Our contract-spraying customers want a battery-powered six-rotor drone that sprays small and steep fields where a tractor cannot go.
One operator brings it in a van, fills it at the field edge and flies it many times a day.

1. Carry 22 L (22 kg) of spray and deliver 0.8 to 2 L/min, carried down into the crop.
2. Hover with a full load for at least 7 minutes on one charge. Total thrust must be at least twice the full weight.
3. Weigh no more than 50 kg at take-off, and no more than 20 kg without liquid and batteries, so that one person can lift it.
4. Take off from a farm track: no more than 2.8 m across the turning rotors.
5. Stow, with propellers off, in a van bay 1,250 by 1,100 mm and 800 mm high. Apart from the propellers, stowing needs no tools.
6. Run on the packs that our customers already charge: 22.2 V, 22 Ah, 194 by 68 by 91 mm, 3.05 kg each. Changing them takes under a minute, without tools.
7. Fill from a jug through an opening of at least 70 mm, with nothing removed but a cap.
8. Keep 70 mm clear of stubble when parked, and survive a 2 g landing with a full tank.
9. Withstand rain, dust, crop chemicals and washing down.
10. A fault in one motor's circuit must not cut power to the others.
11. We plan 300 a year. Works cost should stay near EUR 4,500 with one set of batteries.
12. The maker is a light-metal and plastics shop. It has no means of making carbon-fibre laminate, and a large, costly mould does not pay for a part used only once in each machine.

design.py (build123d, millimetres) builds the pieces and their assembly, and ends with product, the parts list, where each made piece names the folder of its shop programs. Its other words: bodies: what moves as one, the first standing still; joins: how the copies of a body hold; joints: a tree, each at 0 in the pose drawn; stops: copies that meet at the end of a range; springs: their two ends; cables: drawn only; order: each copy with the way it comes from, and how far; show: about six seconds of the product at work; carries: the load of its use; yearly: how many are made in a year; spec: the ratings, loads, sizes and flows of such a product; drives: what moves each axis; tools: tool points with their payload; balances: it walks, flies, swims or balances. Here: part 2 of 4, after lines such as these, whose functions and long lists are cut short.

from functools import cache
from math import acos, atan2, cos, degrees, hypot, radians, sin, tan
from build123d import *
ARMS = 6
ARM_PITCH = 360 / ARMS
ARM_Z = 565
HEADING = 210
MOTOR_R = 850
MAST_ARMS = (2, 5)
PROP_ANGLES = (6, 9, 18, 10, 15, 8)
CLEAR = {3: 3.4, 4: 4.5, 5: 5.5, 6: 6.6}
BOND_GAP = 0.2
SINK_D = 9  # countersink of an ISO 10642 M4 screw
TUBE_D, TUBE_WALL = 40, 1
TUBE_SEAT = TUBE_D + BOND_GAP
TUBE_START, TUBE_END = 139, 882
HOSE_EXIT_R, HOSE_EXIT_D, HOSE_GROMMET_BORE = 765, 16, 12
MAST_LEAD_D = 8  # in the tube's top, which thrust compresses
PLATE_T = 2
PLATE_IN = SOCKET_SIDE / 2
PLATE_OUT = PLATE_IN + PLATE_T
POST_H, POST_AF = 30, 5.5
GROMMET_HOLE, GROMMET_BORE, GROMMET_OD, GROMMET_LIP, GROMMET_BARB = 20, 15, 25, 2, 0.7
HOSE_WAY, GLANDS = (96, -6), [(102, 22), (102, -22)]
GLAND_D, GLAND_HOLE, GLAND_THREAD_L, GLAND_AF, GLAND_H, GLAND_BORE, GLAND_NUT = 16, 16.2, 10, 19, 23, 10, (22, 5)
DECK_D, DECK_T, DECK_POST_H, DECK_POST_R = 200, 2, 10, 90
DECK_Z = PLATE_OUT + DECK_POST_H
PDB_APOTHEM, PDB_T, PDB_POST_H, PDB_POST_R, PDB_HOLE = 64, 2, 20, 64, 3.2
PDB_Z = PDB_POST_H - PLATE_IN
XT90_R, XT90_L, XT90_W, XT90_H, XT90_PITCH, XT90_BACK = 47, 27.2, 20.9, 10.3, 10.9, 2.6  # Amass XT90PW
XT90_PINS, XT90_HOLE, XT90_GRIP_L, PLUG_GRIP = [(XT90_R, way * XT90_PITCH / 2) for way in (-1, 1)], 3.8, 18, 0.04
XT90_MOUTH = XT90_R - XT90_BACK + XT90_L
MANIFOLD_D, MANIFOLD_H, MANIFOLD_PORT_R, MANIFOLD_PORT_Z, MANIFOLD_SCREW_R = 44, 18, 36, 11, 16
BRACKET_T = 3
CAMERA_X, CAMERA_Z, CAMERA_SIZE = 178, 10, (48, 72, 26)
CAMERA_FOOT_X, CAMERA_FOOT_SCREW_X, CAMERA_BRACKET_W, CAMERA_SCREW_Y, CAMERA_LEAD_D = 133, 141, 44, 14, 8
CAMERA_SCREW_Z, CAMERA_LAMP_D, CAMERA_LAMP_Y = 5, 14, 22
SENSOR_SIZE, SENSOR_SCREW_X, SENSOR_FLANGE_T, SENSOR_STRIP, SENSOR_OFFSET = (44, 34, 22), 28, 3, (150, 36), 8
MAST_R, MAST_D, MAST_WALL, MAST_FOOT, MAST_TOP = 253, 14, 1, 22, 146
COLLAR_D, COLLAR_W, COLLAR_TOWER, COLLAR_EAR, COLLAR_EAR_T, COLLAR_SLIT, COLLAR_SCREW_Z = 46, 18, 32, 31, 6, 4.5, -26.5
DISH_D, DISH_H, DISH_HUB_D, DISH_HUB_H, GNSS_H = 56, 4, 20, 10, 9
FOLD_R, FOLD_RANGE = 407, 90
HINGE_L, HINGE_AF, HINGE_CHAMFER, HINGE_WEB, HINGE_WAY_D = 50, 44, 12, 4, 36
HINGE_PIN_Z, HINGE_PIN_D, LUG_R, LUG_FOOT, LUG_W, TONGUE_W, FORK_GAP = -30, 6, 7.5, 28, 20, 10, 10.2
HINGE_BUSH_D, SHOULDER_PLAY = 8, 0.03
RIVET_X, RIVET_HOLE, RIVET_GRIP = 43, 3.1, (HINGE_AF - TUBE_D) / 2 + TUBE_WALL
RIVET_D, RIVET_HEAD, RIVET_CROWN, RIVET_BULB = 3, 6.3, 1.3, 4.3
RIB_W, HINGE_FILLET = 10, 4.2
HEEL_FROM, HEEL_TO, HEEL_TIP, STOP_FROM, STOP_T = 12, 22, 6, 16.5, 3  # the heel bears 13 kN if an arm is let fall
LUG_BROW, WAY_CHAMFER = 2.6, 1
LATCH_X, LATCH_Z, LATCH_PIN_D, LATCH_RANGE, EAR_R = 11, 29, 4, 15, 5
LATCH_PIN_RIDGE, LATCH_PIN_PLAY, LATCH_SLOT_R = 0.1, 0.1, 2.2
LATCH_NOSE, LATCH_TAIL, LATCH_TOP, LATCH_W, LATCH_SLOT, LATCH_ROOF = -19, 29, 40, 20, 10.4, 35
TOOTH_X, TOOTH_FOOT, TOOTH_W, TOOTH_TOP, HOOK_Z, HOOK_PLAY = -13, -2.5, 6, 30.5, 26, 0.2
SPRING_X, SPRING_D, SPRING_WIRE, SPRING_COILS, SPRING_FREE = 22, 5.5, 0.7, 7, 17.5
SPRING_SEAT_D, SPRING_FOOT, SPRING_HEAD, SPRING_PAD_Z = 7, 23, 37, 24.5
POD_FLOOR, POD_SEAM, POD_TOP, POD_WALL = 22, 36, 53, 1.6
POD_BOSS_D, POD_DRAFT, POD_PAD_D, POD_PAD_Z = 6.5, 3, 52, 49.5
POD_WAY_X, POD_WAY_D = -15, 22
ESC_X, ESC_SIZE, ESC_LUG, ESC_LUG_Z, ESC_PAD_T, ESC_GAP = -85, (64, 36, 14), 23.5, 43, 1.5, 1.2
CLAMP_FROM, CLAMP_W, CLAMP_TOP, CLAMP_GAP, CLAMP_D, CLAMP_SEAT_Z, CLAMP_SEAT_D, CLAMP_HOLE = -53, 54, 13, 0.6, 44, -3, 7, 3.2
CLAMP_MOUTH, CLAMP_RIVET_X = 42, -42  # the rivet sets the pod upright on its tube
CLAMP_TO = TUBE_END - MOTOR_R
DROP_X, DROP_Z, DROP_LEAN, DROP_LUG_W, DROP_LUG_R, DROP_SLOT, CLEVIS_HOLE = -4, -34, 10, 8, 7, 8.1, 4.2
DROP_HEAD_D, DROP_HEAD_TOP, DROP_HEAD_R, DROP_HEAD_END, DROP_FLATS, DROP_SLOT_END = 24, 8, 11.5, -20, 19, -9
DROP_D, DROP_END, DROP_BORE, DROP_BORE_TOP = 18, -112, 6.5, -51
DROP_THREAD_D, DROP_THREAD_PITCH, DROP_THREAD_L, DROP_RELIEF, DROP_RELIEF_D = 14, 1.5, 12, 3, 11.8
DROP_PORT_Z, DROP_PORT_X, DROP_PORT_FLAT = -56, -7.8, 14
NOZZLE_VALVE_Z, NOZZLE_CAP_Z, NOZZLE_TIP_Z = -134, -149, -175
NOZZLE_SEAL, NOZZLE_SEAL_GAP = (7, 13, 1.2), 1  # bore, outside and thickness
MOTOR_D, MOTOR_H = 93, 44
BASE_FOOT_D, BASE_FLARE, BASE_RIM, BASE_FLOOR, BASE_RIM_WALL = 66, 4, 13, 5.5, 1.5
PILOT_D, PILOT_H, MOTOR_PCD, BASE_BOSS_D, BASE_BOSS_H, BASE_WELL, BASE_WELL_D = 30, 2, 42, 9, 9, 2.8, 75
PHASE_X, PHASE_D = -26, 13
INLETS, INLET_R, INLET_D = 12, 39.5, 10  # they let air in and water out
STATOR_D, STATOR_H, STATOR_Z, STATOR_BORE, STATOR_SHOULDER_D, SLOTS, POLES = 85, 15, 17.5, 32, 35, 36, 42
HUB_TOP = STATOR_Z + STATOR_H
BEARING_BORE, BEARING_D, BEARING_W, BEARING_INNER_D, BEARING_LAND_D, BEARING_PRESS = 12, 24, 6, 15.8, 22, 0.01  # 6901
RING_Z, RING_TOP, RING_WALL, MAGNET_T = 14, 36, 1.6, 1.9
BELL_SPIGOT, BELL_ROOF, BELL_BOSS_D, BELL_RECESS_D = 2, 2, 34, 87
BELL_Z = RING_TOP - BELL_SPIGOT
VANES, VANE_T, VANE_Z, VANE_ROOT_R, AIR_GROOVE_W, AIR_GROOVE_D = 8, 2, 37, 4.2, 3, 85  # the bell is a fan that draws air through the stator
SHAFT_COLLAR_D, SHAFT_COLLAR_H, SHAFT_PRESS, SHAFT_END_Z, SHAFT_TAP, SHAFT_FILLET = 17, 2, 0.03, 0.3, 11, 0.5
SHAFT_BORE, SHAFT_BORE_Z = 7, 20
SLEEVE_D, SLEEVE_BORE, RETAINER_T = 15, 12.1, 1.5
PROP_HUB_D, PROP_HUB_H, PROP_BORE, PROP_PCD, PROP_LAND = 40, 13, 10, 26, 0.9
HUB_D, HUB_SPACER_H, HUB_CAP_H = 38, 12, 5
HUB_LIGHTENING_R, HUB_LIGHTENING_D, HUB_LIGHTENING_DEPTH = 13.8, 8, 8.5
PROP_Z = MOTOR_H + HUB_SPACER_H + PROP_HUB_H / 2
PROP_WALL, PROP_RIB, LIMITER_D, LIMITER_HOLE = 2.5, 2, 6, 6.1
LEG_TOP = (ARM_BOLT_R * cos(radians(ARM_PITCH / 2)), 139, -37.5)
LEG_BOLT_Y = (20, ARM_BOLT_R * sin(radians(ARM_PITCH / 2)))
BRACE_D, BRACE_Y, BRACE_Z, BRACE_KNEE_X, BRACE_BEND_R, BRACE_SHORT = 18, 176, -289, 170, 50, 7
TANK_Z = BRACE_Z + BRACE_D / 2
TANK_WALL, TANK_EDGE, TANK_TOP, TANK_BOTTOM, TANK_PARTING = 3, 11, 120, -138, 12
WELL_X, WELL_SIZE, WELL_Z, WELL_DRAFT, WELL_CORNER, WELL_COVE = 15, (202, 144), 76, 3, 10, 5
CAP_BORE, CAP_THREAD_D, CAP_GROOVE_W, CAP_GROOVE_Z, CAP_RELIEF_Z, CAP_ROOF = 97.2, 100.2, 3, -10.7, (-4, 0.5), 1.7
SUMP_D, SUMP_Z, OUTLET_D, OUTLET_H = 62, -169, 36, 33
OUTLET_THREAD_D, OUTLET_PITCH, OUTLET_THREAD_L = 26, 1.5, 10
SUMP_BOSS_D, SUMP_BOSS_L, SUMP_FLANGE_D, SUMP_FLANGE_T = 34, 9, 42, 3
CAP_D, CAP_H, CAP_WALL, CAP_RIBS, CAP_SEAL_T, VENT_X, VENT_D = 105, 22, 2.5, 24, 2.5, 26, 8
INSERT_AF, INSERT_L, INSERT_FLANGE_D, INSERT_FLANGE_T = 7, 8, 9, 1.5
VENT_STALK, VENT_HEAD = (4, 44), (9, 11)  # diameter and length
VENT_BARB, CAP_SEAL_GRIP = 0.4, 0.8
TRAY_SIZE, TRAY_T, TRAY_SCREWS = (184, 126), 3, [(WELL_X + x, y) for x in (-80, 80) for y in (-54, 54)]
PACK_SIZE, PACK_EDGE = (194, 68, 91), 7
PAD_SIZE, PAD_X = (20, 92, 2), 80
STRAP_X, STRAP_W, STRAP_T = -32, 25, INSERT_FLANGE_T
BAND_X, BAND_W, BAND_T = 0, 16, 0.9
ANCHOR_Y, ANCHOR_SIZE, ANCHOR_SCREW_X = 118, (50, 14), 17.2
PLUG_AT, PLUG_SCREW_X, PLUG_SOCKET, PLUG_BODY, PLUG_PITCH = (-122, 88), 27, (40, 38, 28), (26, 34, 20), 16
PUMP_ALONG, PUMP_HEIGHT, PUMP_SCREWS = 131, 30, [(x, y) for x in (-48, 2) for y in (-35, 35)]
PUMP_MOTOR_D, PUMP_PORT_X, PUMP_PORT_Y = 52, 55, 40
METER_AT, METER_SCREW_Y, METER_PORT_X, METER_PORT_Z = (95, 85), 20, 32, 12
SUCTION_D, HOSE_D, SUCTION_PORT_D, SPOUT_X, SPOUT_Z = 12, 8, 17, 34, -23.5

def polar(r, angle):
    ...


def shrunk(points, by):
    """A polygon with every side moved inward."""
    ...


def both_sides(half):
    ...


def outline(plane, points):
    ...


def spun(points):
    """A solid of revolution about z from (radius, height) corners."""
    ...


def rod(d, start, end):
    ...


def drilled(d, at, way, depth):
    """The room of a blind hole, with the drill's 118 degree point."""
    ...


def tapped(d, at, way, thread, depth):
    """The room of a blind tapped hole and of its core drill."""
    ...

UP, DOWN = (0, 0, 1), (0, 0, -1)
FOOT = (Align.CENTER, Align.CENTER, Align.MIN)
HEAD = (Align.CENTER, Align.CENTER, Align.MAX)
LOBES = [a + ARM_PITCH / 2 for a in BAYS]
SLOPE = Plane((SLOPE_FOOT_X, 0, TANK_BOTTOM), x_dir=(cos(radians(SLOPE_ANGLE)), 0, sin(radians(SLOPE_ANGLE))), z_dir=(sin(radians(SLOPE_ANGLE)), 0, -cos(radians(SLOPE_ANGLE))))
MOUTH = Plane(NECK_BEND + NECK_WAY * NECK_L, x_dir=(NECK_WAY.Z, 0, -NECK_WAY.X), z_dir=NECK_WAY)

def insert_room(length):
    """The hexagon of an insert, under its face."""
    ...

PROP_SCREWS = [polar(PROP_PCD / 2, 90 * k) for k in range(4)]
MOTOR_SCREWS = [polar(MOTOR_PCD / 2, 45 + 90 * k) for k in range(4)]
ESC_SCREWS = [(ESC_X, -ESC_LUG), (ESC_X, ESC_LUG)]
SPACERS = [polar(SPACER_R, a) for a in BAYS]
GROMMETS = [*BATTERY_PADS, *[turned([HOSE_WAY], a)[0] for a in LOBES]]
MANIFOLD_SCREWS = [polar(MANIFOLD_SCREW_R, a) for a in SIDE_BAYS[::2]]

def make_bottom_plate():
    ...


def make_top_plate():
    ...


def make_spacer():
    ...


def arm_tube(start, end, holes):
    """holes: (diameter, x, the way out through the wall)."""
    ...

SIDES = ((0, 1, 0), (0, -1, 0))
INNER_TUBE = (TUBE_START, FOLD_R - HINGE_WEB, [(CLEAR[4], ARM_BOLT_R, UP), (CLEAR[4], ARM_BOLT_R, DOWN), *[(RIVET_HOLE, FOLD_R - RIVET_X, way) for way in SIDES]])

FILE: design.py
MAST_TUBE = (*INNER_TUBE[:2], [*INNER_TUBE[2], (MAST_LEAD_D, MAST_R, UP)])
OUTER_TUBE = (FOLD_R + HINGE_WEB, TUBE_END, [*[(RIVET_HOLE, FOLD_R + RIVET_X, way) for way in SIDES], (HOSE_EXIT_D, HOSE_EXIT_R, DOWN), (RIVET_HOLE, MOTOR_R + CLAMP_RIVET_X, DOWN), (POD_WAY_D, MOTOR_R + POD_WAY_X, UP)])


def make_inner_tube():
    return arm_tube(*INNER_TUBE)


def make_mast_arm_tube():
    return arm_tube(*MAST_TUBE)


def make_outer_tube():
    return arm_tube(*OUTER_TUBE)


def make_mast_collar():
    ear = COLLAR_SLIT / 2 + COLLAR_EAR_T
    with BuildPart() as collar:
        with BuildSketch(Plane.YZ) as section:
            Circle(COLLAR_D / 2)
            Rectangle(COLLAR_W, COLLAR_TOWER, align=(Align.CENTER, Align.MIN))
            Rectangle(2 * ear, COLLAR_EAR, align=(Align.CENTER, Align.MAX))
            fillet(section.vertices().filter_by(lambda v: abs(hypot(v.X, v.Y) - COLLAR_D / 2) < 0.01 and abs(v.X) < 12), 2.5)
            Circle(TUBE_D / 2, mode=Mode.SUBTRACT)
            Rectangle(COLLAR_SLIT, COLLAR_EAR, align=(Align.CENTER, Align.MAX), mode=Mode.SUBTRACT)
        extrude(amount=COLLAR_W / 2, both=True)
        add(rod(MAST_D + BOND_GAP, (0, 0, MAST_FOOT), (0, 0, COLLAR_TOWER)), mode=Mode.SUBTRACT)
        add(rod(MAST_LEAD_D, (0, 0, 0), (0, 0, COLLAR_TOWER)), mode=Mode.SUBTRACT)
        add(rod(CLEAR[3], (0, 0, COLLAR_SCREW_Z), (0, ear, COLLAR_SCREW_Z)), mode=Mode.SUBTRACT)
        add(rod(3, (0, 0, COLLAR_SCREW_Z), (0, -ear, COLLAR_SCREW_Z)), mode=Mode.SUBTRACT)
    return collar.part


def make_mast_rod():
    return spun([(MAST_D / 2 - MAST_WALL, MAST_FOOT), (MAST_D / 2, MAST_FOOT), (MAST_D / 2, MAST_TOP - DISH_H), (MAST_D / 2 - MAST_WALL, MAST_TOP - DISH_H)])


DISH_OUTSIDE = [(DISH_HUB_D / 2 - 1, -DISH_H - DISH_HUB_H), (DISH_HUB_D / 2, -DISH_H - 1), (DISH_D / 2, -2), (DISH_D / 2, 0)]
DISH_INSIDE = [((MAST_D + BOND_GAP) / 2, -DISH_H - DISH_HUB_H), ((MAST_D + BOND_GAP) / 2, -DISH_H), (5, -DISH_H), (5, 0)]


def make_mast_dish():
    return spun([*DISH_OUTSIDE, *DISH_INSIDE[::-1]])


# ---------------------------------------------------------------- fold and latch
def hinge_octagon():
    half, flat = HINGE_AF / 2, HINGE_AF / 2 - HINGE_CHAMFER
    return both_sides([(flat, -half), (half, -flat), (half, flat), (flat, half)])


def hinge_barrel(way):
    """The part that takes the tube; way is -1 toward the body, 1 toward the motor."""
    with BuildPart() as barrel:
        extrude(outline(Plane.YZ, hinge_octagon()), HINGE_L, dir=(way, 0, 0))
        add(Plane((0, 0, 0), z_dir=(way, 0, 0)) * spun([(0, 0), (HINGE_WAY_D / 2 + WAY_CHAMFER, 0), (HINGE_WAY_D / 2, WAY_CHAMFER), (HINGE_WAY_D / 2, HINGE_WEB), (TUBE_SEAT / 2, HINGE_WEB), (TUBE_SEAT / 2, HINGE_L - 0.4), (TUBE_SEAT / 2 + 0.4, HINGE_L), (0, HINGE_L)]), mode=Mode.SUBTRACT)
        add(rod(RIVET_HOLE, (way * RIVET_X, -HINGE_AF, 0), (way * RIVET_X, HINGE_AF, 0)), mode=Mode.SUBTRACT)
    return barrel.part


def lug_outline(way, heel):
    """The lug under a hinge half; the tongue's heel meets the fork when the arm hangs down."""
    under = -HINGE_AF / 2 - HINGE_PIN_Z

    def tangent(point, side):
        return polar(LUG_R, degrees(atan2(point[1], point[0]) + side * acos(LUG_R / hypot(*point))))

    foot, brow, root = (LUG_FOOT, under), (-LUG_BROW, LUG_R), (STOP_T - under, -HEEL_FROM)
    below = [tangent(root, -1), root, (root[0], -HEEL_TO), (root[0] + HEEL_TIP, -HEEL_TO)] if heel else [tangent(foot, -1)]
    web = [(0, 0), *below, foot, (LUG_FOOT + 5, under), (LUG_FOOT + 5, under + 1), (0, under + 1), (0, LUG_R), brow, tangent(brow, 1)]
    with BuildSketch(Plane.XZ.shift_origin((0, 0, HINGE_PIN_Z))) as lug:
        Circle(LUG_R)
        Polygon(*[(way * x, z) for x, z in web][::way], align=None)
        fillet(lug.vertices().sort_by_distance((way * LUG_FOOT, under, 0))[0], HINGE_FILLET)
        if heel:
            fillet(lug.vertices().sort_by_distance((way * root[0], root[1], 0))[0], 3 * HINGE_FILLET)
        Circle((HINGE_BUSH_D if heel else HINGE_PIN_D) / 2, mode=Mode.SUBTRACT)
    return lug.sketch


def make_hinge_fork():
    """Between its lugs a pad stands for the tongue's heel."""
    top = HINGE_AF / 2
    barrel, lug = hinge_barrel(-1), lug_outline(-1, False)
    with BuildPart() as fork:
        extrude(lug, LUG_W / 2, both=True)
        with Locations((0, 0, -top - STOP_T)):
            Box(2 * HINGE_L, FORK_GAP, HINGE_AF, align=HEAD, mode=Mode.SUBTRACT)
        with BuildSketch():
            RectangleRounded(2 * STOP_FROM, FORK_GAP, HINGE_FILLET)
        extrude(amount=-HINGE_AF, mode=Mode.SUBTRACT)
        add(barrel)
        with BuildSketch(Plane.XZ) as tooth:
            Polygon((-HINGE_L / 2, top - 1), (0, top - 1), (0, top), (TOOTH_FOOT, top), (TOOTH_X + 3, TOOTH_TOP), (TOOTH_X, TOOTH_TOP), (TOOTH_X, top), (-HINGE_L / 2, top), align=None)
            fillet([tooth.vertices().sort_by_distance((x, top, 0))[0] for x in (TOOTH_X, TOOTH_FOOT)], HINGE_FILLET)
        extrude(amount=TOOTH_W / 2, both=True)
    return fork.part


def make_hinge_tongue():
    top = HINGE_AF / 2
    barrel, lug = hinge_barrel(1), lug_outline(1, True)
    with BuildPart() as tongue:
        add(barrel)
        extrude(lug, TONGUE_W / 2, both=True)
        with BuildSketch(Plane.XZ) as ear:
            with Locations((LATCH_X, LATCH_Z)):
                Circle(EAR_R)
            roots = [(SPRING_X + 8.5, top), (LATCH_X + EAR_R, SPRING_PAD_Z), (LATCH_X - EAR_R, top)]
            Polygon((0, top), (0, top - 1), (RIVET_X, top - 1), (RIVET_X, top), roots[0], (SPRING_X + 5, SPRING_PAD_Z), roots[1], (LATCH_X + EAR_R, LATCH_Z), (LATCH_X - EAR_R, LATCH_Z), roots[2], align=None)
            fillet([ear.vertices().sort_by_distance((*root, 0))[0] for root in roots], HINGE_FILLET)
            with Locations((LATCH_X, LATCH_Z)):
                Circle(LATCH_PIN_D / 2, mode=Mode.SUBTRACT)
        extrude(amount=RIB_W / 2, both=True)
        add(rod(SPRING_SEAT_D, (SPRING_X, 0, SPRING_FOOT), (SPRING_X, 0, LATCH_TOP)), mode=Mode.SUBTRACT)
    return tongue.part


def make_latch():
    """The arm's weight binds its hook: one hand lifts the arm, then a thumb frees it with 11 N."""
    rest, reach = HINGE_AF / 2, LATCH_TAIL - LATCH_X
    tail = LATCH_Z + (rest - LATCH_Z + reach * sin(radians(LATCH_RANGE))) / cos(radians(LATCH_RANGE))
    hook = TOOTH_X - HOOK_PLAY
    with BuildPart() as latch:
        with BuildSketch(Plane.XZ) as side:
            Polygon((LATCH_NOSE, HOOK_Z + 3), (LATCH_NOSE + 3, HOOK_Z), (hook, HOOK_Z), (TOOTH_FOOT, rest), (4, rest), (LATCH_X, rest + 0.5), (LATCH_TAIL, tail),
                    (LATCH_TAIL, LATCH_TOP - 2), (LATCH_TAIL - 2, LATCH_TOP), (LATCH_NOSE + 2, LATCH_TOP), (LATCH_NOSE, LATCH_TOP - 2), align=None)
            fillet(side.vertices().sort_by_distance((hook, HOOK_Z, 0))[0], HINGE_FILLET)
            with Locations((LATCH_X, LATCH_Z)):
                Circle((LATCH_PIN_D + LATCH_PIN_PLAY) / 2, mode=Mode.SUBTRACT)
        extrude(amount=LATCH_W / 2, both=True)
        with BuildSketch(Plane.XY.offset(LATCH_ROOF)):
            with Locations((hook + 30, 0)):
                RectangleRounded(60, LATCH_SLOT, LATCH_SLOT_R)
        extrude(amount=-20, mode=Mode.SUBTRACT)
        add(rod(SPRING_SEAT_D, (SPRING_X, 0, LATCH_ROOF), (SPRING_X, 0, SPRING_HEAD)), mode=Mode.SUBTRACT)
    return latch.part


def make_latch_spring():
    return sleeve(SPRING_D - 2 * SPRING_WIRE, SPRING_D, 0, SPRING_HEAD - SPRING_FOOT)


# ---------------------------------------------------------------- motor and hub
def sleeve(bore, d, z0, z1):
    with BuildPart() as part:
        with BuildSketch(Plane.XY.offset(z0)):
            Circle(d / 2)
            Circle(bore / 2, mode=Mode.SUBTRACT)
        extrude(amount=z1 - z0)
    return part.part


PILOT_R, STATOR_SEAT_R, BEARING_R = PILOT_D / 2 - 0.03, STATOR_BORE / 2 - 0.02, (BEARING_D - BEARING_PRESS) / 2
BASE_UNDER = [(PILOT_R - 0.4, -PILOT_H), (PILOT_R, 0.4 - PILOT_H), (PILOT_R, 0), (BASE_FOOT_D / 2, 0), (MOTOR_D / 2, BASE_FLARE), (MOTOR_D / 2, BASE_RIM)]
BASE_OVER = [(STATOR_SEAT_R - 0.4, HUB_TOP), (STATOR_SEAT_R, HUB_TOP - 0.4), (STATOR_SEAT_R, STATOR_Z), (STATOR_SHOULDER_D / 2, STATOR_Z), (STATOR_SHOULDER_D / 2, BASE_RIM), (MOTOR_D / 2, BASE_RIM)]
BASE_LOWER_SEAT = [(BEARING_R + 0.4, -PILOT_H), (BEARING_R, 0.4 - PILOT_H), (BEARING_R, BEARING_W), (BEARING_LAND_D / 2, BEARING_W)]
BASE_UPPER_SEAT = [(BEARING_R + 0.3, HUB_TOP), (BEARING_R, HUB_TOP - 0.3), (BEARING_R, HUB_TOP - BEARING_W), (BEARING_LAND_D / 2, HUB_TOP - BEARING_W)]
BELL_SPIGOT_R = MOTOR_D / 2 - RING_WALL - 0.03
BELL_UNDER = [(BELL_SPIGOT_R - 0.3, BELL_Z), (BELL_SPIGOT_R, BELL_Z + 0.3), (BELL_SPIGOT_R, RING_TOP), (MOTOR_D / 2 - 0.4, RING_TOP), (MOTOR_D / 2, RING_TOP + 0.4)]
BELL_OVER = [(MOTOR_D / 2 - 1.5, MOTOR_H), (MOTOR_D / 2, MOTOR_H - 1.5)]
AIR_INLETS = [polar(INLET_R, 360 * (k + 0.5) / INLETS) for k in range(INLETS)]
SHAFT_TOP = PROP_Z + PROP_HUB_H / 2 + 2
JOURNAL_R, SHAFT_SEAT_R, SHAFT_PILOT_R = BEARING_BORE / 2, (BEARING_BORE + SHAFT_PRESS) / 2, PROP_BORE / 2 - 0.03
SHAFT_UNDER = [(JOURNAL_R - 0.5, SHAFT_END_Z), (JOURNAL_R, SHAFT_END_Z + 0.5), (JOURNAL_R, BELL_Z - 0.5), (SHAFT_SEAT_R, BELL_Z), (SHAFT_SEAT_R, MOTOR_H), (SHAFT_COLLAR_D / 2, MOTOR_H)]
SHAFT_OVER = [(SHAFT_PILOT_R - 0.8, SHAFT_TOP), (SHAFT_PILOT_R, SHAFT_TOP - 0.8), (SHAFT_PILOT_R, MOTOR_H + SHAFT_COLLAR_H), (SHAFT_COLLAR_D / 2, MOTOR_H + SHAFT_COLLAR_H)]


def make_motor_base():
    with BuildPart() as base:
        add(spun([*BASE_LOWER_SEAT[::-1], *BASE_UNDER, *BASE_OVER[-2::-1], *BASE_UPPER_SEAT]))
        add(sleeve(STATOR_SHOULDER_D, MOTOR_D - 2 * BASE_RIM_WALL, BASE_FLOOR, BASE_RIM), mode=Mode.SUBTRACT)
        add(sleeve(STATOR_SHOULDER_D, BASE_WELL_D, BASE_WELL, BASE_FLOOR), mode=Mode.SUBTRACT)
        with BuildSketch(Plane.XY.offset(BASE_WELL)) as bosses:
            Circle(STATOR_SHOULDER_D / 2 + 0.5)
            for angle in (45, 135):
                SlotCenterToCenter(MOTOR_PCD, BASE_BOSS_D, rotation=angle)
            fillet(bosses.vertices().filter_by(lambda v: hypot(v.X, v.Y) < STATOR_SHOULDER_D / 2 + 0.6 and min(abs(v.X), abs(v.Y)) > 1), 3.2)
            Circle(STATOR_BORE / 2, mode=Mode.SUBTRACT)
        extrude(amount=BASE_BOSS_H - BASE_WELL)
        add([rod(d, (x, y, 0), (x, y, BASE_BOSS_H)) for d, x, y in [(PHASE_D, PHASE_X, 0), *[(4, x, y) for x, y in MOTOR_SCREWS]]], mode=Mode.SUBTRACT)
        add([rod(INLET_D, (x, y, 0), (x, y, BASE_FLOOR)) for x, y in AIR_INLETS], mode=Mode.SUBTRACT)
    return base.part


def bell_pockets():
    """The room between the vanes."""
    with BuildSketch(Plane.XY.offset(VANE_Z)) as pockets:
        Circle(BELL_RECESS_D / 2)
        Circle(BELL_BOSS_D / 2, mode=Mode.SUBTRACT)
        with PolarLocations(0, VANES):
            Rectangle(MOTOR_D, VANE_T, align=(Align.MIN, Align.CENTER), mode=Mode.SUBTRACT)
        fillet(pockets.vertices().filter_by(lambda v: abs(v.Y) > 0.01), VANE_ROOT_R)
    return pockets.sketch


def make_motor_bell():
    roof, pockets = MOTOR_H - BELL_ROOF, bell_pockets()
    with BuildPart() as bell:
        add(spun([(JOURNAL_R, BELL_Z), *BELL_UNDER, *BELL_OVER[::-1], (JOURNAL_R + 0.6, MOTOR_H), (JOURNAL_R, MOTOR_H - 0.6)]))
        add(sleeve(BELL_BOSS_D, BELL_RECESS_D, BELL_Z, VANE_Z), mode=Mode.SUBTRACT)
        extrude(pockets, roof - VANE_Z, dir=UP, mode=Mode.SUBTRACT)
        add(sleeve(AIR_GROOVE_D, MOTOR_D, roof - AIR_GROOVE_W, roof), mode=Mode.SUBTRACT)
        for x, y in PROP_SCREWS:
            add(rod(4, (x, y, BELL_Z), (x, y, MOTOR_H)), mode=Mode.SUBTRACT)
    return bell.part


def make_motor_shaft():
    with BuildPart() as shaft:
        add(spun([(0, SHAFT_END_Z), *SHAFT_UNDER, *SHAFT_OVER[::-1], (0, SHAFT_TOP)]))
        fillet(shaft.edges().filter_by(GeomType.CIRCLE).filter_by(lambda e: e.radius < SHAFT_SEAT_R + 0.1 and MOTOR_H - 0.1 < e.arc_center.Z < PROP_Z), SHAFT_FILLET)
        add(tapped(5, (0, 0, SHAFT_END_Z), UP, SHAFT_TAP, SHAFT_TAP + 3), mode=Mode.SUBTRACT)
        add(drilled(SHAFT_BORE, (0, 0, SHAFT_TOP), DOWN, SHAFT_TOP - SHAFT_BORE_Z), mode=Mode.SUBTRACT)
    return shaft.part


def make_bearing_sleeve():
    return sleeve(SLEEVE_BORE, SLEEVE_D, BEARING_W, HUB_TOP - BEARING_W)


def make_bell_shim():
    return sleeve(SLEEVE_BORE, SLEEVE_D, HUB_TOP, BELL_Z)


def make_shaft_washer():
    return sleeve(CLEAR[5], SLEEVE_D, -RETAINER_T, 0)


HUB_SPACER_INSIDE = [(SHAFT_COLLAR_D / 2 + 0.25, 0), (SHAFT_COLLAR_D / 2 + 0.25, SHAFT_COLLAR_H + 0.5), (PROP_BORE / 2, SHAFT_COLLAR_H + 0.5)]
HUB_CAP_OUTSIDE = [(HUB_D / 2 - 1, HUB_CAP_H), (HUB_D / 2, HUB_CAP_H - 1), (HUB_D / 2, 0)]


def make_hub_spacer():
    with BuildPart() as spacer:
        add(spun([*HUB_SPACER_INSIDE[::-1], (HUB_D / 2, 0), (HUB_D / 2, HUB_SPACER_H), (PROP_BORE / 2, HUB_SPACER_H)]))
        with Locations(*PROP_SCREWS):
            Cylinder(CLEAR[4] / 2, HUB_SPACER_H, align=FOOT, mode=Mode.SUBTRACT)
        add([drilled(HUB_LIGHTENING_D, (*polar(HUB_LIGHTENING_R, 90 * k + 45), 0), UP, HUB_LIGHTENING_DEPTH) for k in range(4)], mode=Mode.SUBTRACT)
    return spacer.part


def make_hub_cap():
    with BuildPart() as cap:
        add(spun([(PROP_BORE / 2, HUB_CAP_H), *HUB_CAP_OUTSIDE, (PROP_BORE / 2, 0)]))
        with Locations(*[(x, y, HUB_CAP_H) for x, y in PROP_SCREWS]):
            CounterSinkHole(CLEAR[4] / 2, SINK_D / 2, counter_sink_angle=90)
    return cap.part


# ---------------------------------------------------------------- drop tube
DROP_TIP = DROP_END - DROP_THREAD_L
DROP_OUTSIDE = [(DROP_THREAD_D / 2 - 1.2, DROP_TIP), (DROP_THREAD_D / 2, DROP_TIP + 1.2), (DROP_THREAD_D / 2, DROP_END), (DROP_D / 2, DROP_END), (DROP_D / 2, DROP_HEAD_END - 3), (DROP_HEAD_D / 2, DROP_HEAD_END)]


def make_drop_tube():
    """Its ears are rounded about the bolt, so that it swings clear of the clamp."""
    with BuildPart() as tube:
        add(spun([(0, DROP_TIP), *DROP_OUTSIDE, (DROP_HEAD_D / 2, DROP_HEAD_TOP), (0, DROP_HEAD_TOP)]))
        add(sleeve(DROP_RELIEF_D, DROP_D, DROP_END - DROP_RELIEF, DROP_END), mode=Mode.SUBTRACT)
        add(drilled(DROP_BORE, (0, 0, DROP_TIP), UP, DROP_BORE_TOP - DROP_TIP), mode=Mode.SUBTRACT)
        with Locations((0, 0, DROP_SLOT_END)):
            Box(30, DROP_SLOT, 30, align=FOOT, mode=Mode.SUBTRACT)
            with Locations((0, DROP_FLATS / 2 + 5, 0), (0, -DROP_FLATS / 2 - 5, 0)):
                Box(30, 10, 30, align=FOOT, mode=Mode.SUBTRACT)
        with BuildSketch(Plane.XZ):
            Rectangle(DROP_HEAD_D, DROP_HEAD_TOP, align=(Align.CENTER, Align.MIN))
            Circle(DROP_HEAD_R, mode=Mode.SUBTRACT)
        extrude(amount=DROP_HEAD_D, both=True, mode=Mode.SUBTRACT)
        add(rod(CLEVIS_HOLE, (0, -DROP_HEAD_D, 0), (0, DROP_HEAD_D, 0)), mode=Mode.SUBTRACT)
        with Locations((DROP_PORT_X - 5, 0, DROP_PORT_Z)):
            Box(10, 30, DROP_PORT_FLAT, mode=Mode.SUBTRACT)
        add(rod(6, (-DROP_D, 0, DROP_PORT_Z), (0, 0, DROP_PORT_Z)), mode=Mode.SUBTRACT)
    return tube.part


# ---------------------------------------------------------------- standard parts
HEADS = {"ISO4762": {3: (5.5, 3), 4: (7, 4), 5: (8.5, 5), 6: (10, 6)}, "ISO7380": {3: (5.7, 1.65), 4: (7.6, 2.2), 5: (9.5, 2.75)}, "ISO10642": {4: (8.96, 2.48)}}
WASHERS = {3: (3.2, 7, 0.5), 5: (5.3, 10, 1), 6: (6.4, 12, 1.6)}
NUTS = {3: (5.5, 2.4, 4), 4: (7, 3.2, 5), 5: (8, 4.7, 6.2), 6: (10, 5.2, 7)}


@cache
def make_screw(name):
    standard, size = name.split(" M")
    d, length = map(int, size.split("x"))
    across, high = HEADS[standard][d]
    r, tip = across / 2, [(0, -length), (0.39 * d, -length), (d / 2, 0.12 * d - length)]
    head = {"ISO4762": [(d / 2, 0), (r, 0), (r, 0.9 * high), (0.9 * r, high), (0, high)],
            "ISO7380": [(d / 2, 0), (r, 0), (r, 0.15 * high), (0.9 * r, 0.4 * high), (0.42 * r, high), (0, high)],
            "ISO10642": [(d / 2, -high), (r, 0), (0, 0)]}[standard]
    with BuildPart() as screw:
        add(spun(tip + head))
        with BuildSketch(Plane.XY.offset(head[-1][1])):
            RegularPolygon((0.4 if standard == "ISO4762" else 0.3) * d, 6, major_radius=False)
        extrude(amount=-0.55 * high, mode=Mode.SUBTRACT)
    return screw.part


@cache
def make_lock_nut(d):
    flats, body, high = NUTS[d]
    with BuildPart() as nut:
        with BuildSketch():
            RegularPolygon(flats / 2, 6, major_radius=False)
        extrude(amount=body)
        Cylinder(0.46 * flats, high, align=FOOT)
        Cylinder(d / 2, high, align=FOOT, mode=Mode.SUBTRACT)
    return nut.part


def make_washer(d):
    bore, outside, thick = WASHERS[d]
    return sleeve(bore, outside, 0, thick)


def make_hinge_bolt():
    """ISO 7379; only its ground shoulder bears in fork and bush."""
    r, neck, tip = (HINGE_PIN_D - SHOULDER_PLAY) / 2, -LUG_W - 2.4, -LUG_W - 9.5
    with BuildPart() as bolt:
        add(spun([(0, tip), (2, tip), (2.5, tip + 0.5), (2.5, neck), (1.93, neck), (1.93, -LUG_W), (r, -LUG_W), (r, 0), (5, 0), (5, 4.1), (4.6, 4.5), (0, 4.5)]))
        with BuildSketch(Plane.XY.offset(4.5)):
            RegularPolygon(1.5, 6, major_radius=False)
        extrude(amount=-2.5, mode=Mode.SUBTRACT)
    return bolt.part


def make_hinge_bush():
    return sleeve(HINGE_PIN_D, HINGE_BUSH_D, 0, TONGUE_W)


def make_hub_limiter():
    return sleeve(CLEAR[4], LIMITER_D, -PROP_HUB_H / 2, PROP_HUB_H / 2)


def make_nozzle_seal():
    return sleeve(*NOZZLE_SEAL[:2], DROP_TIP - NOZZLE_SEAL_GAP, DROP_TIP - NOZZLE_SEAL_GAP + NOZZLE_SEAL[2])


def make_latch_pin():  # its three ridges are drawn as one swelling
    r, ridge, third = LATCH_PIN_D / 2, (LATCH_PIN_D + LATCH_PIN_RIDGE) / 2, LATCH_W / 3
    return spun([(0, 0), (r - 0.4, 0), (r, 0.4), (r, third), (ridge, third + 1), (ridge, 2 * third - 1), (r, 2 * third), (r, LATCH_W - 0.4), (r - 0.4, LATCH_W), (0, LATCH_W)])


def make_rivet():
    """Drawn set."""
    r, back = RIVET_D / 2, -RIVET_GRIP
    return spun([(0, back - 4), (r - 0.1, back - 4), (RIVET_BULB / 2, back - 1.2), (r, back), (r, 0), (RIVET_HEAD / 2, 0), (RIVET_HEAD / 2, 0.45), (2, RIVET_CROWN - 0.2), (0, RIVET_CROWN)])


def make_standoff(length, stud=0):
    with BuildPart() as post:
        Cylinder(0.59 * POST_AF, length, align=FOOT)
        chamfer(post.edges().filter_by(GeomType.CIRCLE), 0.08 * POST_AF)
        with BuildSketch():
            RegularPolygon(POST_AF / 2, 6, major_radius=False, rotation=30)
        extrude(amount=length, mode=Mode.INTERSECT)
        add(rod(3, (0, 0, length), (0, 0, length - 10 if stud else 0)), mode=Mode.SUBTRACT)
        if stud:
            add(rod(3, (0, 0, 0), (0, 0, -stud)))
    return post.part


def make_grommet():
    bore, hole, flange = GROMMET_BORE / 2, GROMMET_HOLE / 2, GROMMET_OD / 2
    return spun([(bore, GROMMET_LIP), (flange - 1, GROMMET_LIP), (flange, 0), (hole, 0), (hole, -PLATE_T), (hole + GROMMET_BARB, -PLATE_T), (hole - 0.5, -PLATE_T - GROMMET_LIP), (bore, -PLATE_T - GROMMET_LIP)])


def make_hose_grommet():
    """Drawn bent to the tube."""
    r, inner = TUBE_D / 2, TUBE_D / 2 - TUBE_WALL
    with BuildPart() as grommet:
        for d, low, high in ((HOSE_EXIT_D + 5, r, r + GROMMET_LIP), (HOSE_EXIT_D, inner, r), (HOSE_EXIT_D + 2 * GROMMET_BARB, inner - 1, inner)):
            add(Rot(0, 90, 0) * sleeve(2 * low, 2 * high, -d, d) & rod(d, (0, 0, 0), (0, 0, -TUBE_D)))
        add(rod(HOSE_GROMMET_BORE, (0, 0, 0), (0, 0, -TUBE_D)), mode=Mode.SUBTRACT)
    return grommet.part


def hexagon(flats, height):
    with BuildPart() as prism:
        with BuildSketch():
            RegularPolygon(flats / 2, 6, major_radius=False)
        extrude(amount=height)
    return prism.part


def make_gland():
    with BuildPart() as gland:
        add(hexagon(GLAND_AF, GLAND_H - 8))
        add(spun([(0, -GLAND_THREAD_L), (GLAND_D / 2, -GLAND_THREAD_L), (GLAND_D / 2, 1), (GLAND_AF / 2 - 0.4, 1), (GLAND_AF / 2 - 0.4, GLAND_H - 5), (GLAND_BORE / 2 + 1, GLAND_H), (0, GLAND_H)]))
        Cylinder(GLAND_BORE / 2, 3 * GLAND_H, mode=Mode.SUBTRACT)
    return gland.part


def make_gland_nut():
    with BuildPart() as nut:
        add(hexagon(*GLAND_NUT))
        Cylinder(GLAND_D / 2, GLAND_H, mode=Mode.SUBTRACT)
    return nut.part


def make_phase_sleeve():
    return sleeve(PHASE_D - 2, PHASE_D - BOND_GAP, POD_PAD_Z - POD_TOP, BASE_WELL + 1)


def make_mast_sleeve():
    return sleeve(MAST_LEAD_D - 2, MAST_LEAD_D - BOND_GAP, TUBE_D / 2 - 2, MAST_FOOT + 2)


def make_tank_insert():  # its barbs stand 0.4 over the pocket and melt into it; they are not drawn
    body = insert_room(INSERT_L)
    with BuildPart() as insert:
        add(body)
        Cylinder(INSERT_FLANGE_D / 2, INSERT_FLANGE_T, align=FOOT)
        add(rod(4, (0, 0, INSERT_FLANGE_T), (0, 0, -INSERT_L)), mode=Mode.SUBTRACT)
    return insert.part

def make_sump_boss():
    """It is spin-welded into the sump's floor, and takes the outlet's thread and seal."""
    bore, barrel, flange = OUTLET_THREAD_D / 2, SUMP_BOSS_D / 2, SUMP_FLANGE_D / 2
    return spun([(bore, SUMP_FLANGE_T), (flange, SUMP_FLANGE_T), (flange, 0), (barrel, 0), (barrel, 1 - SUMP_BOSS_L), (barrel - 1, -SUMP_BOSS_L), (bore, -SUMP_BOSS_L)])


def make_bearing_inner():
    return sleeve(BEARING_BORE, BEARING_INNER_D, 0, BEARING_W)


def make_bearing_outer():
    with BuildPart() as ring:
        add(sleeve(BEARING_INNER_D + 0.2, BEARING_D, 0.3, BEARING_W - 0.3))
        add(sleeve(20.2, BEARING_D, 0, BEARING_W))
    return ring.part


# ---------------------------------------------------------------- bought units
def make_stator():
    yoke = STATOR_D / 2 - 14
    with BuildPart() as stator:
        with BuildSketch(Plane.XY.offset(STATOR_Z)):
            Circle(STATOR_D / 2)
            Circle(STATOR_BORE / 2, mode=Mode.SUBTRACT)
            with PolarLocations(STATOR_D / 2, SLOTS):
                Rectangle(5, 1.8, mode=Mode.SUBTRACT)
            with PolarLocations(22.5, 6):
                Circle(4, mode=Mode.SUBTRACT)
        extrude(amount=STATOR_H)
        add(sleeve(2 * yoke + 3, STATOR_D - 6, STATOR_Z - 3.5, HUB_TOP + 3.5))
    return stator.part


def make_magnet_ring():
    inside = MOTOR_D / 2 - RING_WALL
    with BuildPart() as ring:
        add(sleeve(2 * inside, MOTOR_D, RING_Z, RING_TOP))
        with BuildSketch(Plane.XY.offset(STATOR_Z)):
            with PolarLocations(inside - MAGNET_T, POLES):
                Rectangle(MAGNET_T + 0.2, 5, align=(Align.MIN, Align.CENTER))
        extrude(amount=STATOR_H)
    return ring.part


def case(size, corner=3):
    with BuildPart() as box:
        with BuildSketch():
            RectangleRounded(size[0], size[1], corner)
        extrude(amount=size[2])
        chamfer(box.edges().group_by(Axis.Z)[-1], 1)
    return box.part


def make_speed_controller():
    top = POD_TOP - POD_WALL - ESC_GAP
    with BuildPart() as unit:
        with Locations((ESC_X, 0, top)):
            Box(*ESC_SIZE, align=HEAD)
        with BuildSketch(Plane.XY.offset(ESC_LUG_Z)):
            with Locations((ESC_X, 0)):
                SlotCenterToCenter(2 * ESC_LUG, 8, rotation=90)
            with Locations(*ESC_SCREWS):
                Circle(CLEAR[3] / 2, mode=Mode.SUBTRACT)
        extrude(amount=-2)
    return unit.part


def make_thermal_pad():
    with BuildPart() as pad:
        with Locations((ESC_X, 0, POD_TOP - POD_WALL)):
            Box(*ESC_SIZE[:2], ESC_PAD_T, align=HEAD)
    return pad.part


def make_arm_power_socket():
    with BuildPart() as socket:
        with Locations((XT90_MOUTH, 0, XT90_H / 2)):
            Box(XT90_L, XT90_W, XT90_H, align=(Align.MAX, Align.CENTER, Align.CENTER))
            Box(24, XT90_W - 2, XT90_H - 2, mode=Mode.SUBTRACT)
        add([rod(XT90_HOLE - 0.2, (x, y, 0), (x, y, -PDB_T - 1)) for x, y in XT90_PINS])
    return socket.part


def make_arm_power_plug():
    with BuildPart() as plug:
        with Locations((XT90_MOUTH, 0, XT90_H / 2)):
            Box(24, XT90_W - 2 + PLUG_GRIP, XT90_H - 2 + PLUG_GRIP)
            Box(XT90_GRIP_L, XT90_W, XT90_H, align=(Align.MIN, Align.CENTER, Align.CENTER))
    return plug.part


def make_manifold():
    """It hangs under the bottom plate, outside the power bay; its inlet points forward."""
    z, ports = -MANIFOLD_PORT_Z, (0, *LOBES)
    with BuildPart() as manifold:
        Cylinder(MANIFOLD_D / 2, MANIFOLD_H, align=HEAD)
        add([rod(12, (*polar(MANIFOLD_D / 2 - 2, a), z), (*polar(MANIFOLD_PORT_R, a), z)) for a in ports[1:]])
        add(rod(11, (MANIFOLD_D / 2 - 2, 0, z), (MANIFOLD_PORT_R, 0, z)))
        add(rod(24, (0, 0, z - 4), (0, 0, z + 4)), mode=Mode.SUBTRACT)
        add([rod(5, (*polar(10, a), z), (*polar(MANIFOLD_PORT_R, a), z)) for a in ports], mode=Mode.SUBTRACT)
        add([rod(3, (x, y, 0), (x, y, -8)) for x, y in MANIFOLD_SCREWS], mode=Mode.SUBTRACT)
    return manifold.part


def make_gnss_receiver():
    with BuildPart() as puck:
        Cylinder(DISH_D / 2 + 1, GNSS_H, align=FOOT)
        fillet(puck.edges().group_by(Axis.Z)[-1], 6)
    return puck.part


def make_camera():
    long, wide, high = CAMERA_SIZE
    with BuildPart() as camera:
        with BuildSketch(Plane.YZ.offset(CAMERA_X)):
            with Locations((0, CAMERA_Z)):
                RectangleRounded(wide, high, 8)
        extrude(amount=long)
        chamfer(camera.edges().group_by(Axis.X)[-1], 3)
        add(rod(15, (CAMERA_X + long, 0, CAMERA_Z), (CAMERA_X + long + 4, 0, CAMERA_Z)))
        add(rod(9, (CAMERA_X + long + 3, 0, CAMERA_Z), (CAMERA_X + long + 4, 0, CAMERA_Z)), mode=Mode.SUBTRACT)
        for way in (1, -1):
            add(rod(CAMERA_LAMP_D, (CAMERA_X + long - 3, way * CAMERA_LAMP_Y, CAMERA_Z), (CAMERA_X + long, way * CAMERA_LAMP_Y, CAMERA_Z)), mode=Mode.SUBTRACT)
            add(rod(3, (CAMERA_X, way * CAMERA_SCREW_Y, CAMERA_SCREW_Z), (CAMERA_X + 8, way * CAMERA_SCREW_Y, CAMERA_SCREW_Z)), mode=Mode.SUBTRACT)
    return camera.part


def make_camera_lamp():
    return spun([(0, -3), (CAMERA_LAMP_D / 2, -3), (CAMERA_LAMP_D / 2, 0.5), (CAMERA_LAMP_D / 4, 2), (0, 2.3)])


def make_height_sensor():
    with BuildPart() as sensor:
        add(case(SENSOR_SIZE))
        with BuildSketch():
            RectangleRounded(2 * SENSOR_SCREW_X + 10, SENSOR_SIZE[1] - 8, 4)
            with Locations((-SENSOR_SCREW_X, 0), (SENSOR_SCREW_X, 0)):
                Circle(CLEAR[3] / 2, mode=Mode.SUBTRACT)
        extrude(amount=SENSOR_FLANGE_T)
        with Locations((-9, 0, SENSOR_SIZE[2]), (9, 0, SENSOR_SIZE[2])):
            Cylinder(7, 4, mode=Mode.SUBTRACT)
    return sensor.part


def make_battery():
    long, wide, high = PACK_SIZE
    with BuildPart() as pack:
        with BuildSketch(Plane.YZ):
            with Locations((0, high / 2)):
                RectangleRounded(wide, high, PACK_EDGE)
        extrude(amount=long / 2, both=True)
        chamfer(pack.edges().group_by(Axis.X)[-1] + pack.edges().group_by(Axis.X)[0], 2)
        extrude(pack_window(), 1, dir=(1, 0, 0), mode=Mode.SUBTRACT)
    return pack.part


def pack_window():
    with BuildSketch(Plane.YZ.offset(PACK_SIZE[0] / 2 - 1)) as window:
        with Locations((0, PACK_SIZE[2] / 2 - 2)):
            RectangleRounded(PACK_SIZE[1] - 18, PACK_SIZE[2] - 18, 16)
    return window.sketch


def make_battery_end():
    window = pack_window()
    with BuildPart() as panel:
        extrude(window, 1.5, dir=(1, 0, 0))
    return panel.part


TRAY_Z = WELL_Z + INSERT_FLANGE_T
PACK_Z = TRAY_Z + TRAY_T + PAD_SIZE[2]
PACK_TOP = PACK_Z + PACK_SIZE[2]


def make_battery_strap():
    """Each end is sewn round its strap plate."""
    foot, shoulder, bar = ANCHOR_Y - ANCHOR_SIZE[1] / 2 - 3, PACK_SIZE[1] - 3, TANK_TOP + STRAP_T + BRACKET_T / 2
    under = both_sides([(ANCHOR_Y + 9, TANK_TOP - 5), (ANCHOR_Y + 9, TANK_TOP), (foot, TANK_TOP), (shoulder, PACK_TOP)])
    over = shrunk(under, -STRAP_T)
    with BuildPart() as strap:
        with BuildSketch(Plane.YZ):
            Polygon(*both_sides([(ANCHOR_Y, TANK_TOP), (ANCHOR_Y, TANK_TOP + STRAP_T), *over[2:4]]), align=None)
            Polygon(*under, align=None, mode=Mode.SUBTRACT)
            with Locations((ANCHOR_Y, bar), (-ANCHOR_Y, bar)):
                RectangleRounded(ANCHOR_SIZE[1] + 2 * STRAP_T, BRACKET_T + 2 * STRAP_T, 1.2)
                Rectangle(ANCHOR_SIZE[1], BRACKET_T, mode=Mode.SUBTRACT)
        extrude(amount=STRAP_W / 2, both=True)
        with Locations((0, -30, PACK_TOP + STRAP_T)):
            Box(STRAP_W + 6, 30, 5, align=FOOT)
    return strap.part


def make_pack_band():
    """It ties the two packs into one, and is the handle that lifts them."""
    with BuildPart() as band:
        with BuildSketch(Plane.YZ):
            for grow, mode in ((BAND_T, Mode.ADD), (0, Mode.SUBTRACT)):
                with Locations((0, (PACK_Z + PACK_TOP) / 2)):
                    RectangleRounded(2 * PACK_SIZE[1] + 2 * grow, PACK_SIZE[2] + 2 * grow, PACK_EDGE + grow, mode=mode)
        extrude(amount=BAND_W / 2, both=True)
    return band.part


PLUG_MOUTH = (PLUG_SOCKET[0] / 2, 0, PLUG_SOCKET[2] - PLUG_BODY[2] / 2 - 2)


def make_main_socket():
    with BuildPart() as socket:
        add(case(PLUG_SOCKET))
        with BuildSketch():
            SlotCenterToCenter(2 * PLUG_SCREW_X, 11)
            with Locations((-PLUG_SCREW_X, 0), (PLUG_SCREW_X, 0)):
                Circle(CLEAR[4] / 2, mode=Mode.SUBTRACT)
        extrude(amount=3)
        with Locations(PLUG_MOUTH):
            Box(36, PLUG_BODY[1] - 4, PLUG_BODY[2] - 6, mode=Mode.SUBTRACT)
    return socket.part


def make_main_plug():
    with BuildPart() as plug:
        with Locations(PLUG_MOUTH):
            Box(36, PLUG_BODY[1] - 4 + PLUG_GRIP, PLUG_BODY[2] - 6 + PLUG_GRIP)
            Box(*PLUG_BODY, align=(Align.MIN, Align.CENTER, Align.CENTER))
    return plug.part


def make_pump():
    """Its axis runs along x, up the tank's slope; its feet stand on z = 0."""
    z = PUMP_HEIGHT
    with BuildPart() as pump:
        add(rod(PUMP_MOTOR_D, (-72, 0, z), (10, 0, z)))
        with BuildSketch(Plane.YZ.offset(10)):
            with Locations((0, z)):
                RectangleRounded(56, 54, 12)
        extrude(amount=58)
        with Locations((68, 0, z)):
            Box(30, 36, 44, align=(Align.MIN, Align.CENTER, Align.CENTER))
        add(rod(18, (PUMP_PORT_X, -PUMP_PORT_Y, z), (PUMP_PORT_X, PUMP_PORT_Y, z)))
        with Locations((-23, 0, 0)):
            Box(64, 82, 4, align=FOOT)
            Box(56, 30, 12, align=FOOT)
        with Locations(*PUMP_SCREWS):
            Cylinder(CLEAR[4] / 2, 4, align=FOOT, mode=Mode.SUBTRACT)
        for d, x0, x1 in ((33, -52, -8), (6.1, -72, 20), (22, 19, 33)):
            add(rod(d, (x0, 0, z), (x1, 0, z)), mode=Mode.SUBTRACT)
        add(rod(6, (PUMP_PORT_X, -PUMP_PORT_Y, z), (PUMP_PORT_X, PUMP_PORT_Y, z)), mode=Mode.SUBTRACT)
    return pump.part


def make_pump_rotor():
    z = PUMP_HEIGHT
    with BuildPart() as rotor:
        add(rod(6, (-71, 0, z), (22, 0, z)))
        add(rod(32, (-51, 0, z), (-9, 0, z)))
        add(rod(16, (20, 0, z + 2), (32, 0, z + 2)))
    return rotor.part


def make_pump_collet(hose):
    return sleeve(hose, 20, 0, 7)


def make_flow_meter():
    with BuildPart() as meter:
        Cylinder(15, 22, align=FOOT)
        for d, mode in ((SUCTION_PORT_D, Mode.ADD), (SUCTION_D, Mode.SUBTRACT)):
            add(rod(d, (-METER_PORT_X, 0, METER_PORT_Z), (METER_PORT_X, 0, METER_PORT_Z)), mode=mode)
        with BuildSketch():
            SlotCenterToCenter(2 * METER_SCREW_Y, 11, rotation=90)
            with Locations((0, -METER_SCREW_Y), (0, METER_SCREW_Y)):
                Circle(CLEAR[4] / 2, mode=Mode.SUBTRACT)
        extrude(amount=3)
    return meter.part


def make_outlet():
    """Its origin is the face of the sump boss; the strainer stands up inside the sump."""
    r, plug = OUTLET_D / 2, OUTLET_THREAD_D / 2
    with BuildPart() as outlet:
        add(spun([(0, -OUTLET_H), (r - 6, -OUTLET_H), (r, SPOUT_Z), (r, 0), (plug, 0), (plug, OUTLET_THREAD_L), (9, OUTLET_THREAD_L), (9, 30), (0, 30)]))
        add(rod(SUCTION_PORT_D, (0, 0, SPOUT_Z), (SPOUT_X, 0, SPOUT_Z)))
        add(rod(SUCTION_D, (0, 0, SPOUT_Z), (SPOUT_X, 0, SPOUT_Z)), mode=Mode.SUBTRACT)
        add(rod(16, (0, 0, 2.5 - OUTLET_H), (0, 0, 30)), mode=Mode.SUBTRACT)
    return outlet.part


def make_vent():
    r, top = VENT_D / 2, CAP_ROOF + CAP_WALL
    with BuildPart() as vent:
        add(spun([(2.8, -4), (r - 0.4, -4), (r + VENT_BARB, CAP_ROOF - 0.5), (r + VENT_BARB, CAP_ROOF), (r, CAP_ROOF), (r, top), (7, top), (7, top + 2), (3, top + 5), (0, top + 5), (0, top + 3), (1, top + 3), (1, top), (2.8, top)]))
        with Locations((0, 0, top - 0.5)):
            Box(1.5, 2 * VENT_D, 10, align=HEAD, mode=Mode.SUBTRACT)
        root, head, end = ((x, 0, top + VENT_STALK[0] / 2 + 0.5) for x in (0, VENT_STALK[1], VENT_STALK[1] + VENT_HEAD[1]))
        add(rod(VENT_STALK[0], root, head))
        add(rod(VENT_HEAD[0], head, end))
        add(rod(2, root, end), mode=Mode.SUBTRACT)
    return vent.part


def make_hose_elbow():
    """It screws into the drop tube along -z; its collet leans 45 degrees toward +x."""
    knee, way = Vector(0, 0, 9), Vector(1, 0, 1).normalized()
    with BuildPart() as elbow:
        add(rod(6, (0, 0, -4), (0, 0, 0)))
        add(rod(11, (0, 0, 0), knee))
        with Locations(knee):
            Sphere(6.2)
        add(rod(12, knee, knee + way * 30))
        add(rod(3.5, (0, 0, -4), knee + Vector(0, 0, 1)), mode=Mode.SUBTRACT)
        add(rod(5, knee - way, knee + way * 30), mode=Mode.SUBTRACT)
    return elbow.part


def make_elbow_collet():
    return sleeve(HOSE_D, 14, 0, 4)


def bayonet_lugs():
    return rod(3, (0, -12, NOZZLE_CAP_Z - 5), (0, 12, NOZZLE_CAP_Z - 5)) - rod(10, (0, 0, NOZZLE_TIP_Z), (0, 0, DROP_END))


def make_nozzle_body():
    r, z, lugs = DROP_THREAD_D / 2, NOZZLE_VALVE_Z, bayonet_lugs()
    with BuildPart() as body:
        add(spun([(r, DROP_END), (11, DROP_END), (11, DROP_END - 10), (9.5, DROP_END - 12), (9.5, NOZZLE_CAP_Z - 10), (3, NOZZLE_CAP_Z - 10), (3, DROP_TIP - NOZZLE_SEAL_GAP), (r, DROP_TIP - NOZZLE_SEAL_GAP)]))
        add(lugs)
        add(rod(17, (-6, 0, z - 1), (-20, 0, z - 1)))
        with BuildSketch(Plane.YZ.offset(-18)):
            with Locations((0, z - 1)):
                RegularPolygon(14, 12)
        extrude(amount=-17)
    return body.part


def make_nozzle_cap():
    z, lugs = NOZZLE_CAP_Z, bayonet_lugs()
    with BuildPart() as cap:
        add(spun([(9.5, z), (13, z), (13, z - 12), (11, z - 14), (10.5, z - 23), (5, z - 23), (5, z - 13), (7.5, z - 13), (7.5, z - 10), (9.5, z - 10)]))
        add(lugs, mode=Mode.SUBTRACT)
        with Locations((13.5, 0, z - 1), (-13.5, 0, z - 1)):
            Box(5, 4, 11, align=HEAD)
    return cap.part


def make_nozzle_tip():
    """It turns in the cap's round hole until the cap clamps its flange; its fan spreads along y."""
    z = NOZZLE_CAP_Z
    with BuildPart() as tip:
        add(spun([(3, z - 10), (7.5, z - 10), (7.5, z - 13), (5, z - 13), (5, z - 23), (4, NOZZLE_TIP_Z), (0.6, NOZZLE_TIP_Z), (0.6, z - 22), (3, z - 18)]))
        with Locations((0, 0, NOZZLE_TIP_Z)):
            Box(1, 12, 3, mode=Mode.SUBTRACT)
    return tip.part


# ---------------------------------------------------------------- places
def facing(at, way):
    return Plane(at, z_dir=way).location


def under(x, y, z):
    """A screw that goes in from below."""
    return Pos(x, y, z) * Rot(180, 0, 0)


EACH = range(ARMS)
BODY = Pos(0, 0, ARM_Z) * Rot(0, 0, HEADING)
ARM = [Pos(0, 0, ARM_Z) * Rot(0, 0, ARM_PITCH * k) for k in EACH]
FOLD = [a * Pos(FOLD_R, 0, 0) for a in ARM]
RIVETS = [f * facing((x, way[1] * HINGE_AF / 2, 0), way) for f in FOLD for x in (-RIVET_X, RIVET_X) for way in SIDES]
POD = [a * Pos(MOTOR_R, 0, 0) for a in ARM]
MOTOR = [p * Pos(0, 0, POD_TOP) for p in POD]
ROTOR = [m * Rot(0, 0, PROP_ANGLES[k] - ARM_PITCH * k) for k, m in enumerate(MOTOR)]
POD_RIVETS = [p * under(CLAMP_RIVET_X, 0, -CLAMP_D / 2) for p in POD]
LAMP = [p * Pos(CLAMP_TO, 0, 0) * Rot(0, 90, 0) * Rot(0, 0, 90) for p in POD]
DROP = [p * Pos(DROP_X, 0, DROP_Z) * Rot(0, -DROP_LEAN, 0) for p in POD]
ELBOW = [d * Pos(DROP_PORT_X, 0, DROP_PORT_Z) * Rot(0, -90, 0) for d in DROP]
COLLET = [e * Pos(0, 0, 9) * Rot(0, 45, 0) * Pos(0, 0, 30) for e in ELBOW]
TIPS = [d * Rot(0, 0, HEADING - ARM_PITCH * k) for k, d in enumerate(DROP)]  # every fan lies across the line of flight
MAST = [ARM[k] * Pos(MAST_R, 0, 0) for k in MAST_ARMS]
LEG_ARMS = [k for k in EACH if k not in MAST_ARMS]
SIDE = [BODY, BODY * Rot(0, 0, 180)]
LEG_CLAMPS = [s * Pos(x, y, LEG_TOP[2]) for s in SIDE for y in LEG_BOLT_Y[::-1] for x in (LEG_TOP[0], -LEG_TOP[0])]
TANK = BODY * Pos(0, 0, TANK_Z)
CAP = TANK * MOUTH.location
PUMP = TANK * SLOPE.location * Pos(PUMP_ALONG, 0, INSERT_FLANGE_T)
METER = TANK * SLOPE.location * Pos(*METER_AT, INSERT_FLANGE_T)
OUTLET = TANK * Pos(0, 0, SUMP_Z - SUMP_FLANGE_T) * Rot(0, 0, -30)
MAIN_PLUG = TANK * Pos(*PLUG_AT, TANK_TOP + INSERT_FLANGE_T) * Rot(0, 0, -90)
PACKS = [TANK * Pos(WELL_X, way * PACK_SIZE[1] / 2, PACK_Z) for way in (1, -1)]
SENSOR_STRIP_AT = TANK * Pos(0, -BRACE_Y - SENSOR_OFFSET, -BRACE_D - BRACKET_T)
SENSOR = SENSOR_STRIP_AT * under(0, -SENSOR_OFFSET, 0)
DECK_TOP = DECK_Z + DECK_T
PDB_TOP = PDB_Z + PDB_T
CANOPY_WASHER_T, HINGE_WASHER_T, WASHER_T = (WASHERS[d][2] for d in (3, 5, 6))
SCREWS = {"Socket screw": "ISO7380 M3x8", "Spacer screw": "ISO7380 M3x8", "Board screw": "ISO7380 M3x8", "Manifold screw": "ISO7380 M3x8", "Deck post screw": "ISO7380 M3x6",
          "Deck screw": "ISO7380 M3x6", "Canopy screw": "ISO7380 M3x8", "Arm bolt": "ISO4762 M4x55", "Arm and leg bolt": "ISO4762 M4x85", "Leg bolt": "ISO4762 M4x40",
          "Bracket screw": "ISO7380 M3x12", "Camera screw": "ISO7380 M3x10", "Collar screw": "ISO4762 M3x16", "Clamp screw": "ISO4762 M3x25",
          "Pod screw": "ISO7380 M3x20", "Controller screw": "ISO7380 M3x6", "Motor screw": "ISO4762 M4x12", "Shaft screw": "ISO7380 M5x10", "Propeller screw": "ISO10642 M4x40",
          "Clevis bolt": "ISO7380 M4x25", "Tank bolt": "ISO4762 M6x55", "Pump screw": "ISO4762 M4x12", "Meter screw": "ISO7380 M4x10", "Tray screw": "ISO10642 M4x10",
          "Strap screw": "ISO7380 M4x10", "Main socket screw": "ISO7380 M4x10", "Sensor screw": "ISO7380 M3x12"}


def copies(piece, places):
    return [piece.moved(place) for place in places]


def screws(name, places):
    return copies(make_screw(SCREWS[name]), places)


if __name__ == "__main__":
    hub_spacer, hub_cap = make_hub_spacer(), make_hub_cap()
    HUB_SPACERS = [r * Pos(0, 0, MOTOR_H) for r in ROTOR]
    HUB_CAPS = [r * Pos(0, 0, PROP_Z + PROP_HUB_H / 2) for r in ROTOR]
    assembly = Compound(children=[
        BODY * Pos(0, 0, -PLATE_OUT) * make_bottom_plate(),  # Bottom plate-1
        BODY * Pos(0, 0, PLATE_IN) * make_top_plate(),  # Top plate-1
        *copies(make_spacer(), [BODY * Pos(x, y) for x, y in SPACERS]),  # Spacer
        *screws("Spacer screw", [BODY * under(x, y, -PLATE_OUT) for x, y in SPACERS]),  # Spacer screw
        *copies(make_standoff(POST_H, 9), [BODY * Pos(x, y, PLATE_OUT) for x, y in SPACERS]),  # Canopy post
        *copies(make_grommet(), [BODY * Pos(x, y, -PLATE_IN) for x, y in GROMMETS]),  # Grommet
        *copies(make_gland(), [BODY * Pos(x, y, -PLATE_IN) for x, y in GLANDS]),  # Cable gland
        *copies(make_gland_nut(), [BODY * under(x, y, -PLATE_OUT) for x, y in GLANDS]),  # Gland nut
        BODY * Pos(0, 0, -PLATE_OUT) * make_manifold(),  # Manifold-1
        *screws("Manifold screw", [BODY * Pos(x, y, -PLATE_IN) for x, y in MANIFOLD_SCREWS]),  # Manifold screw
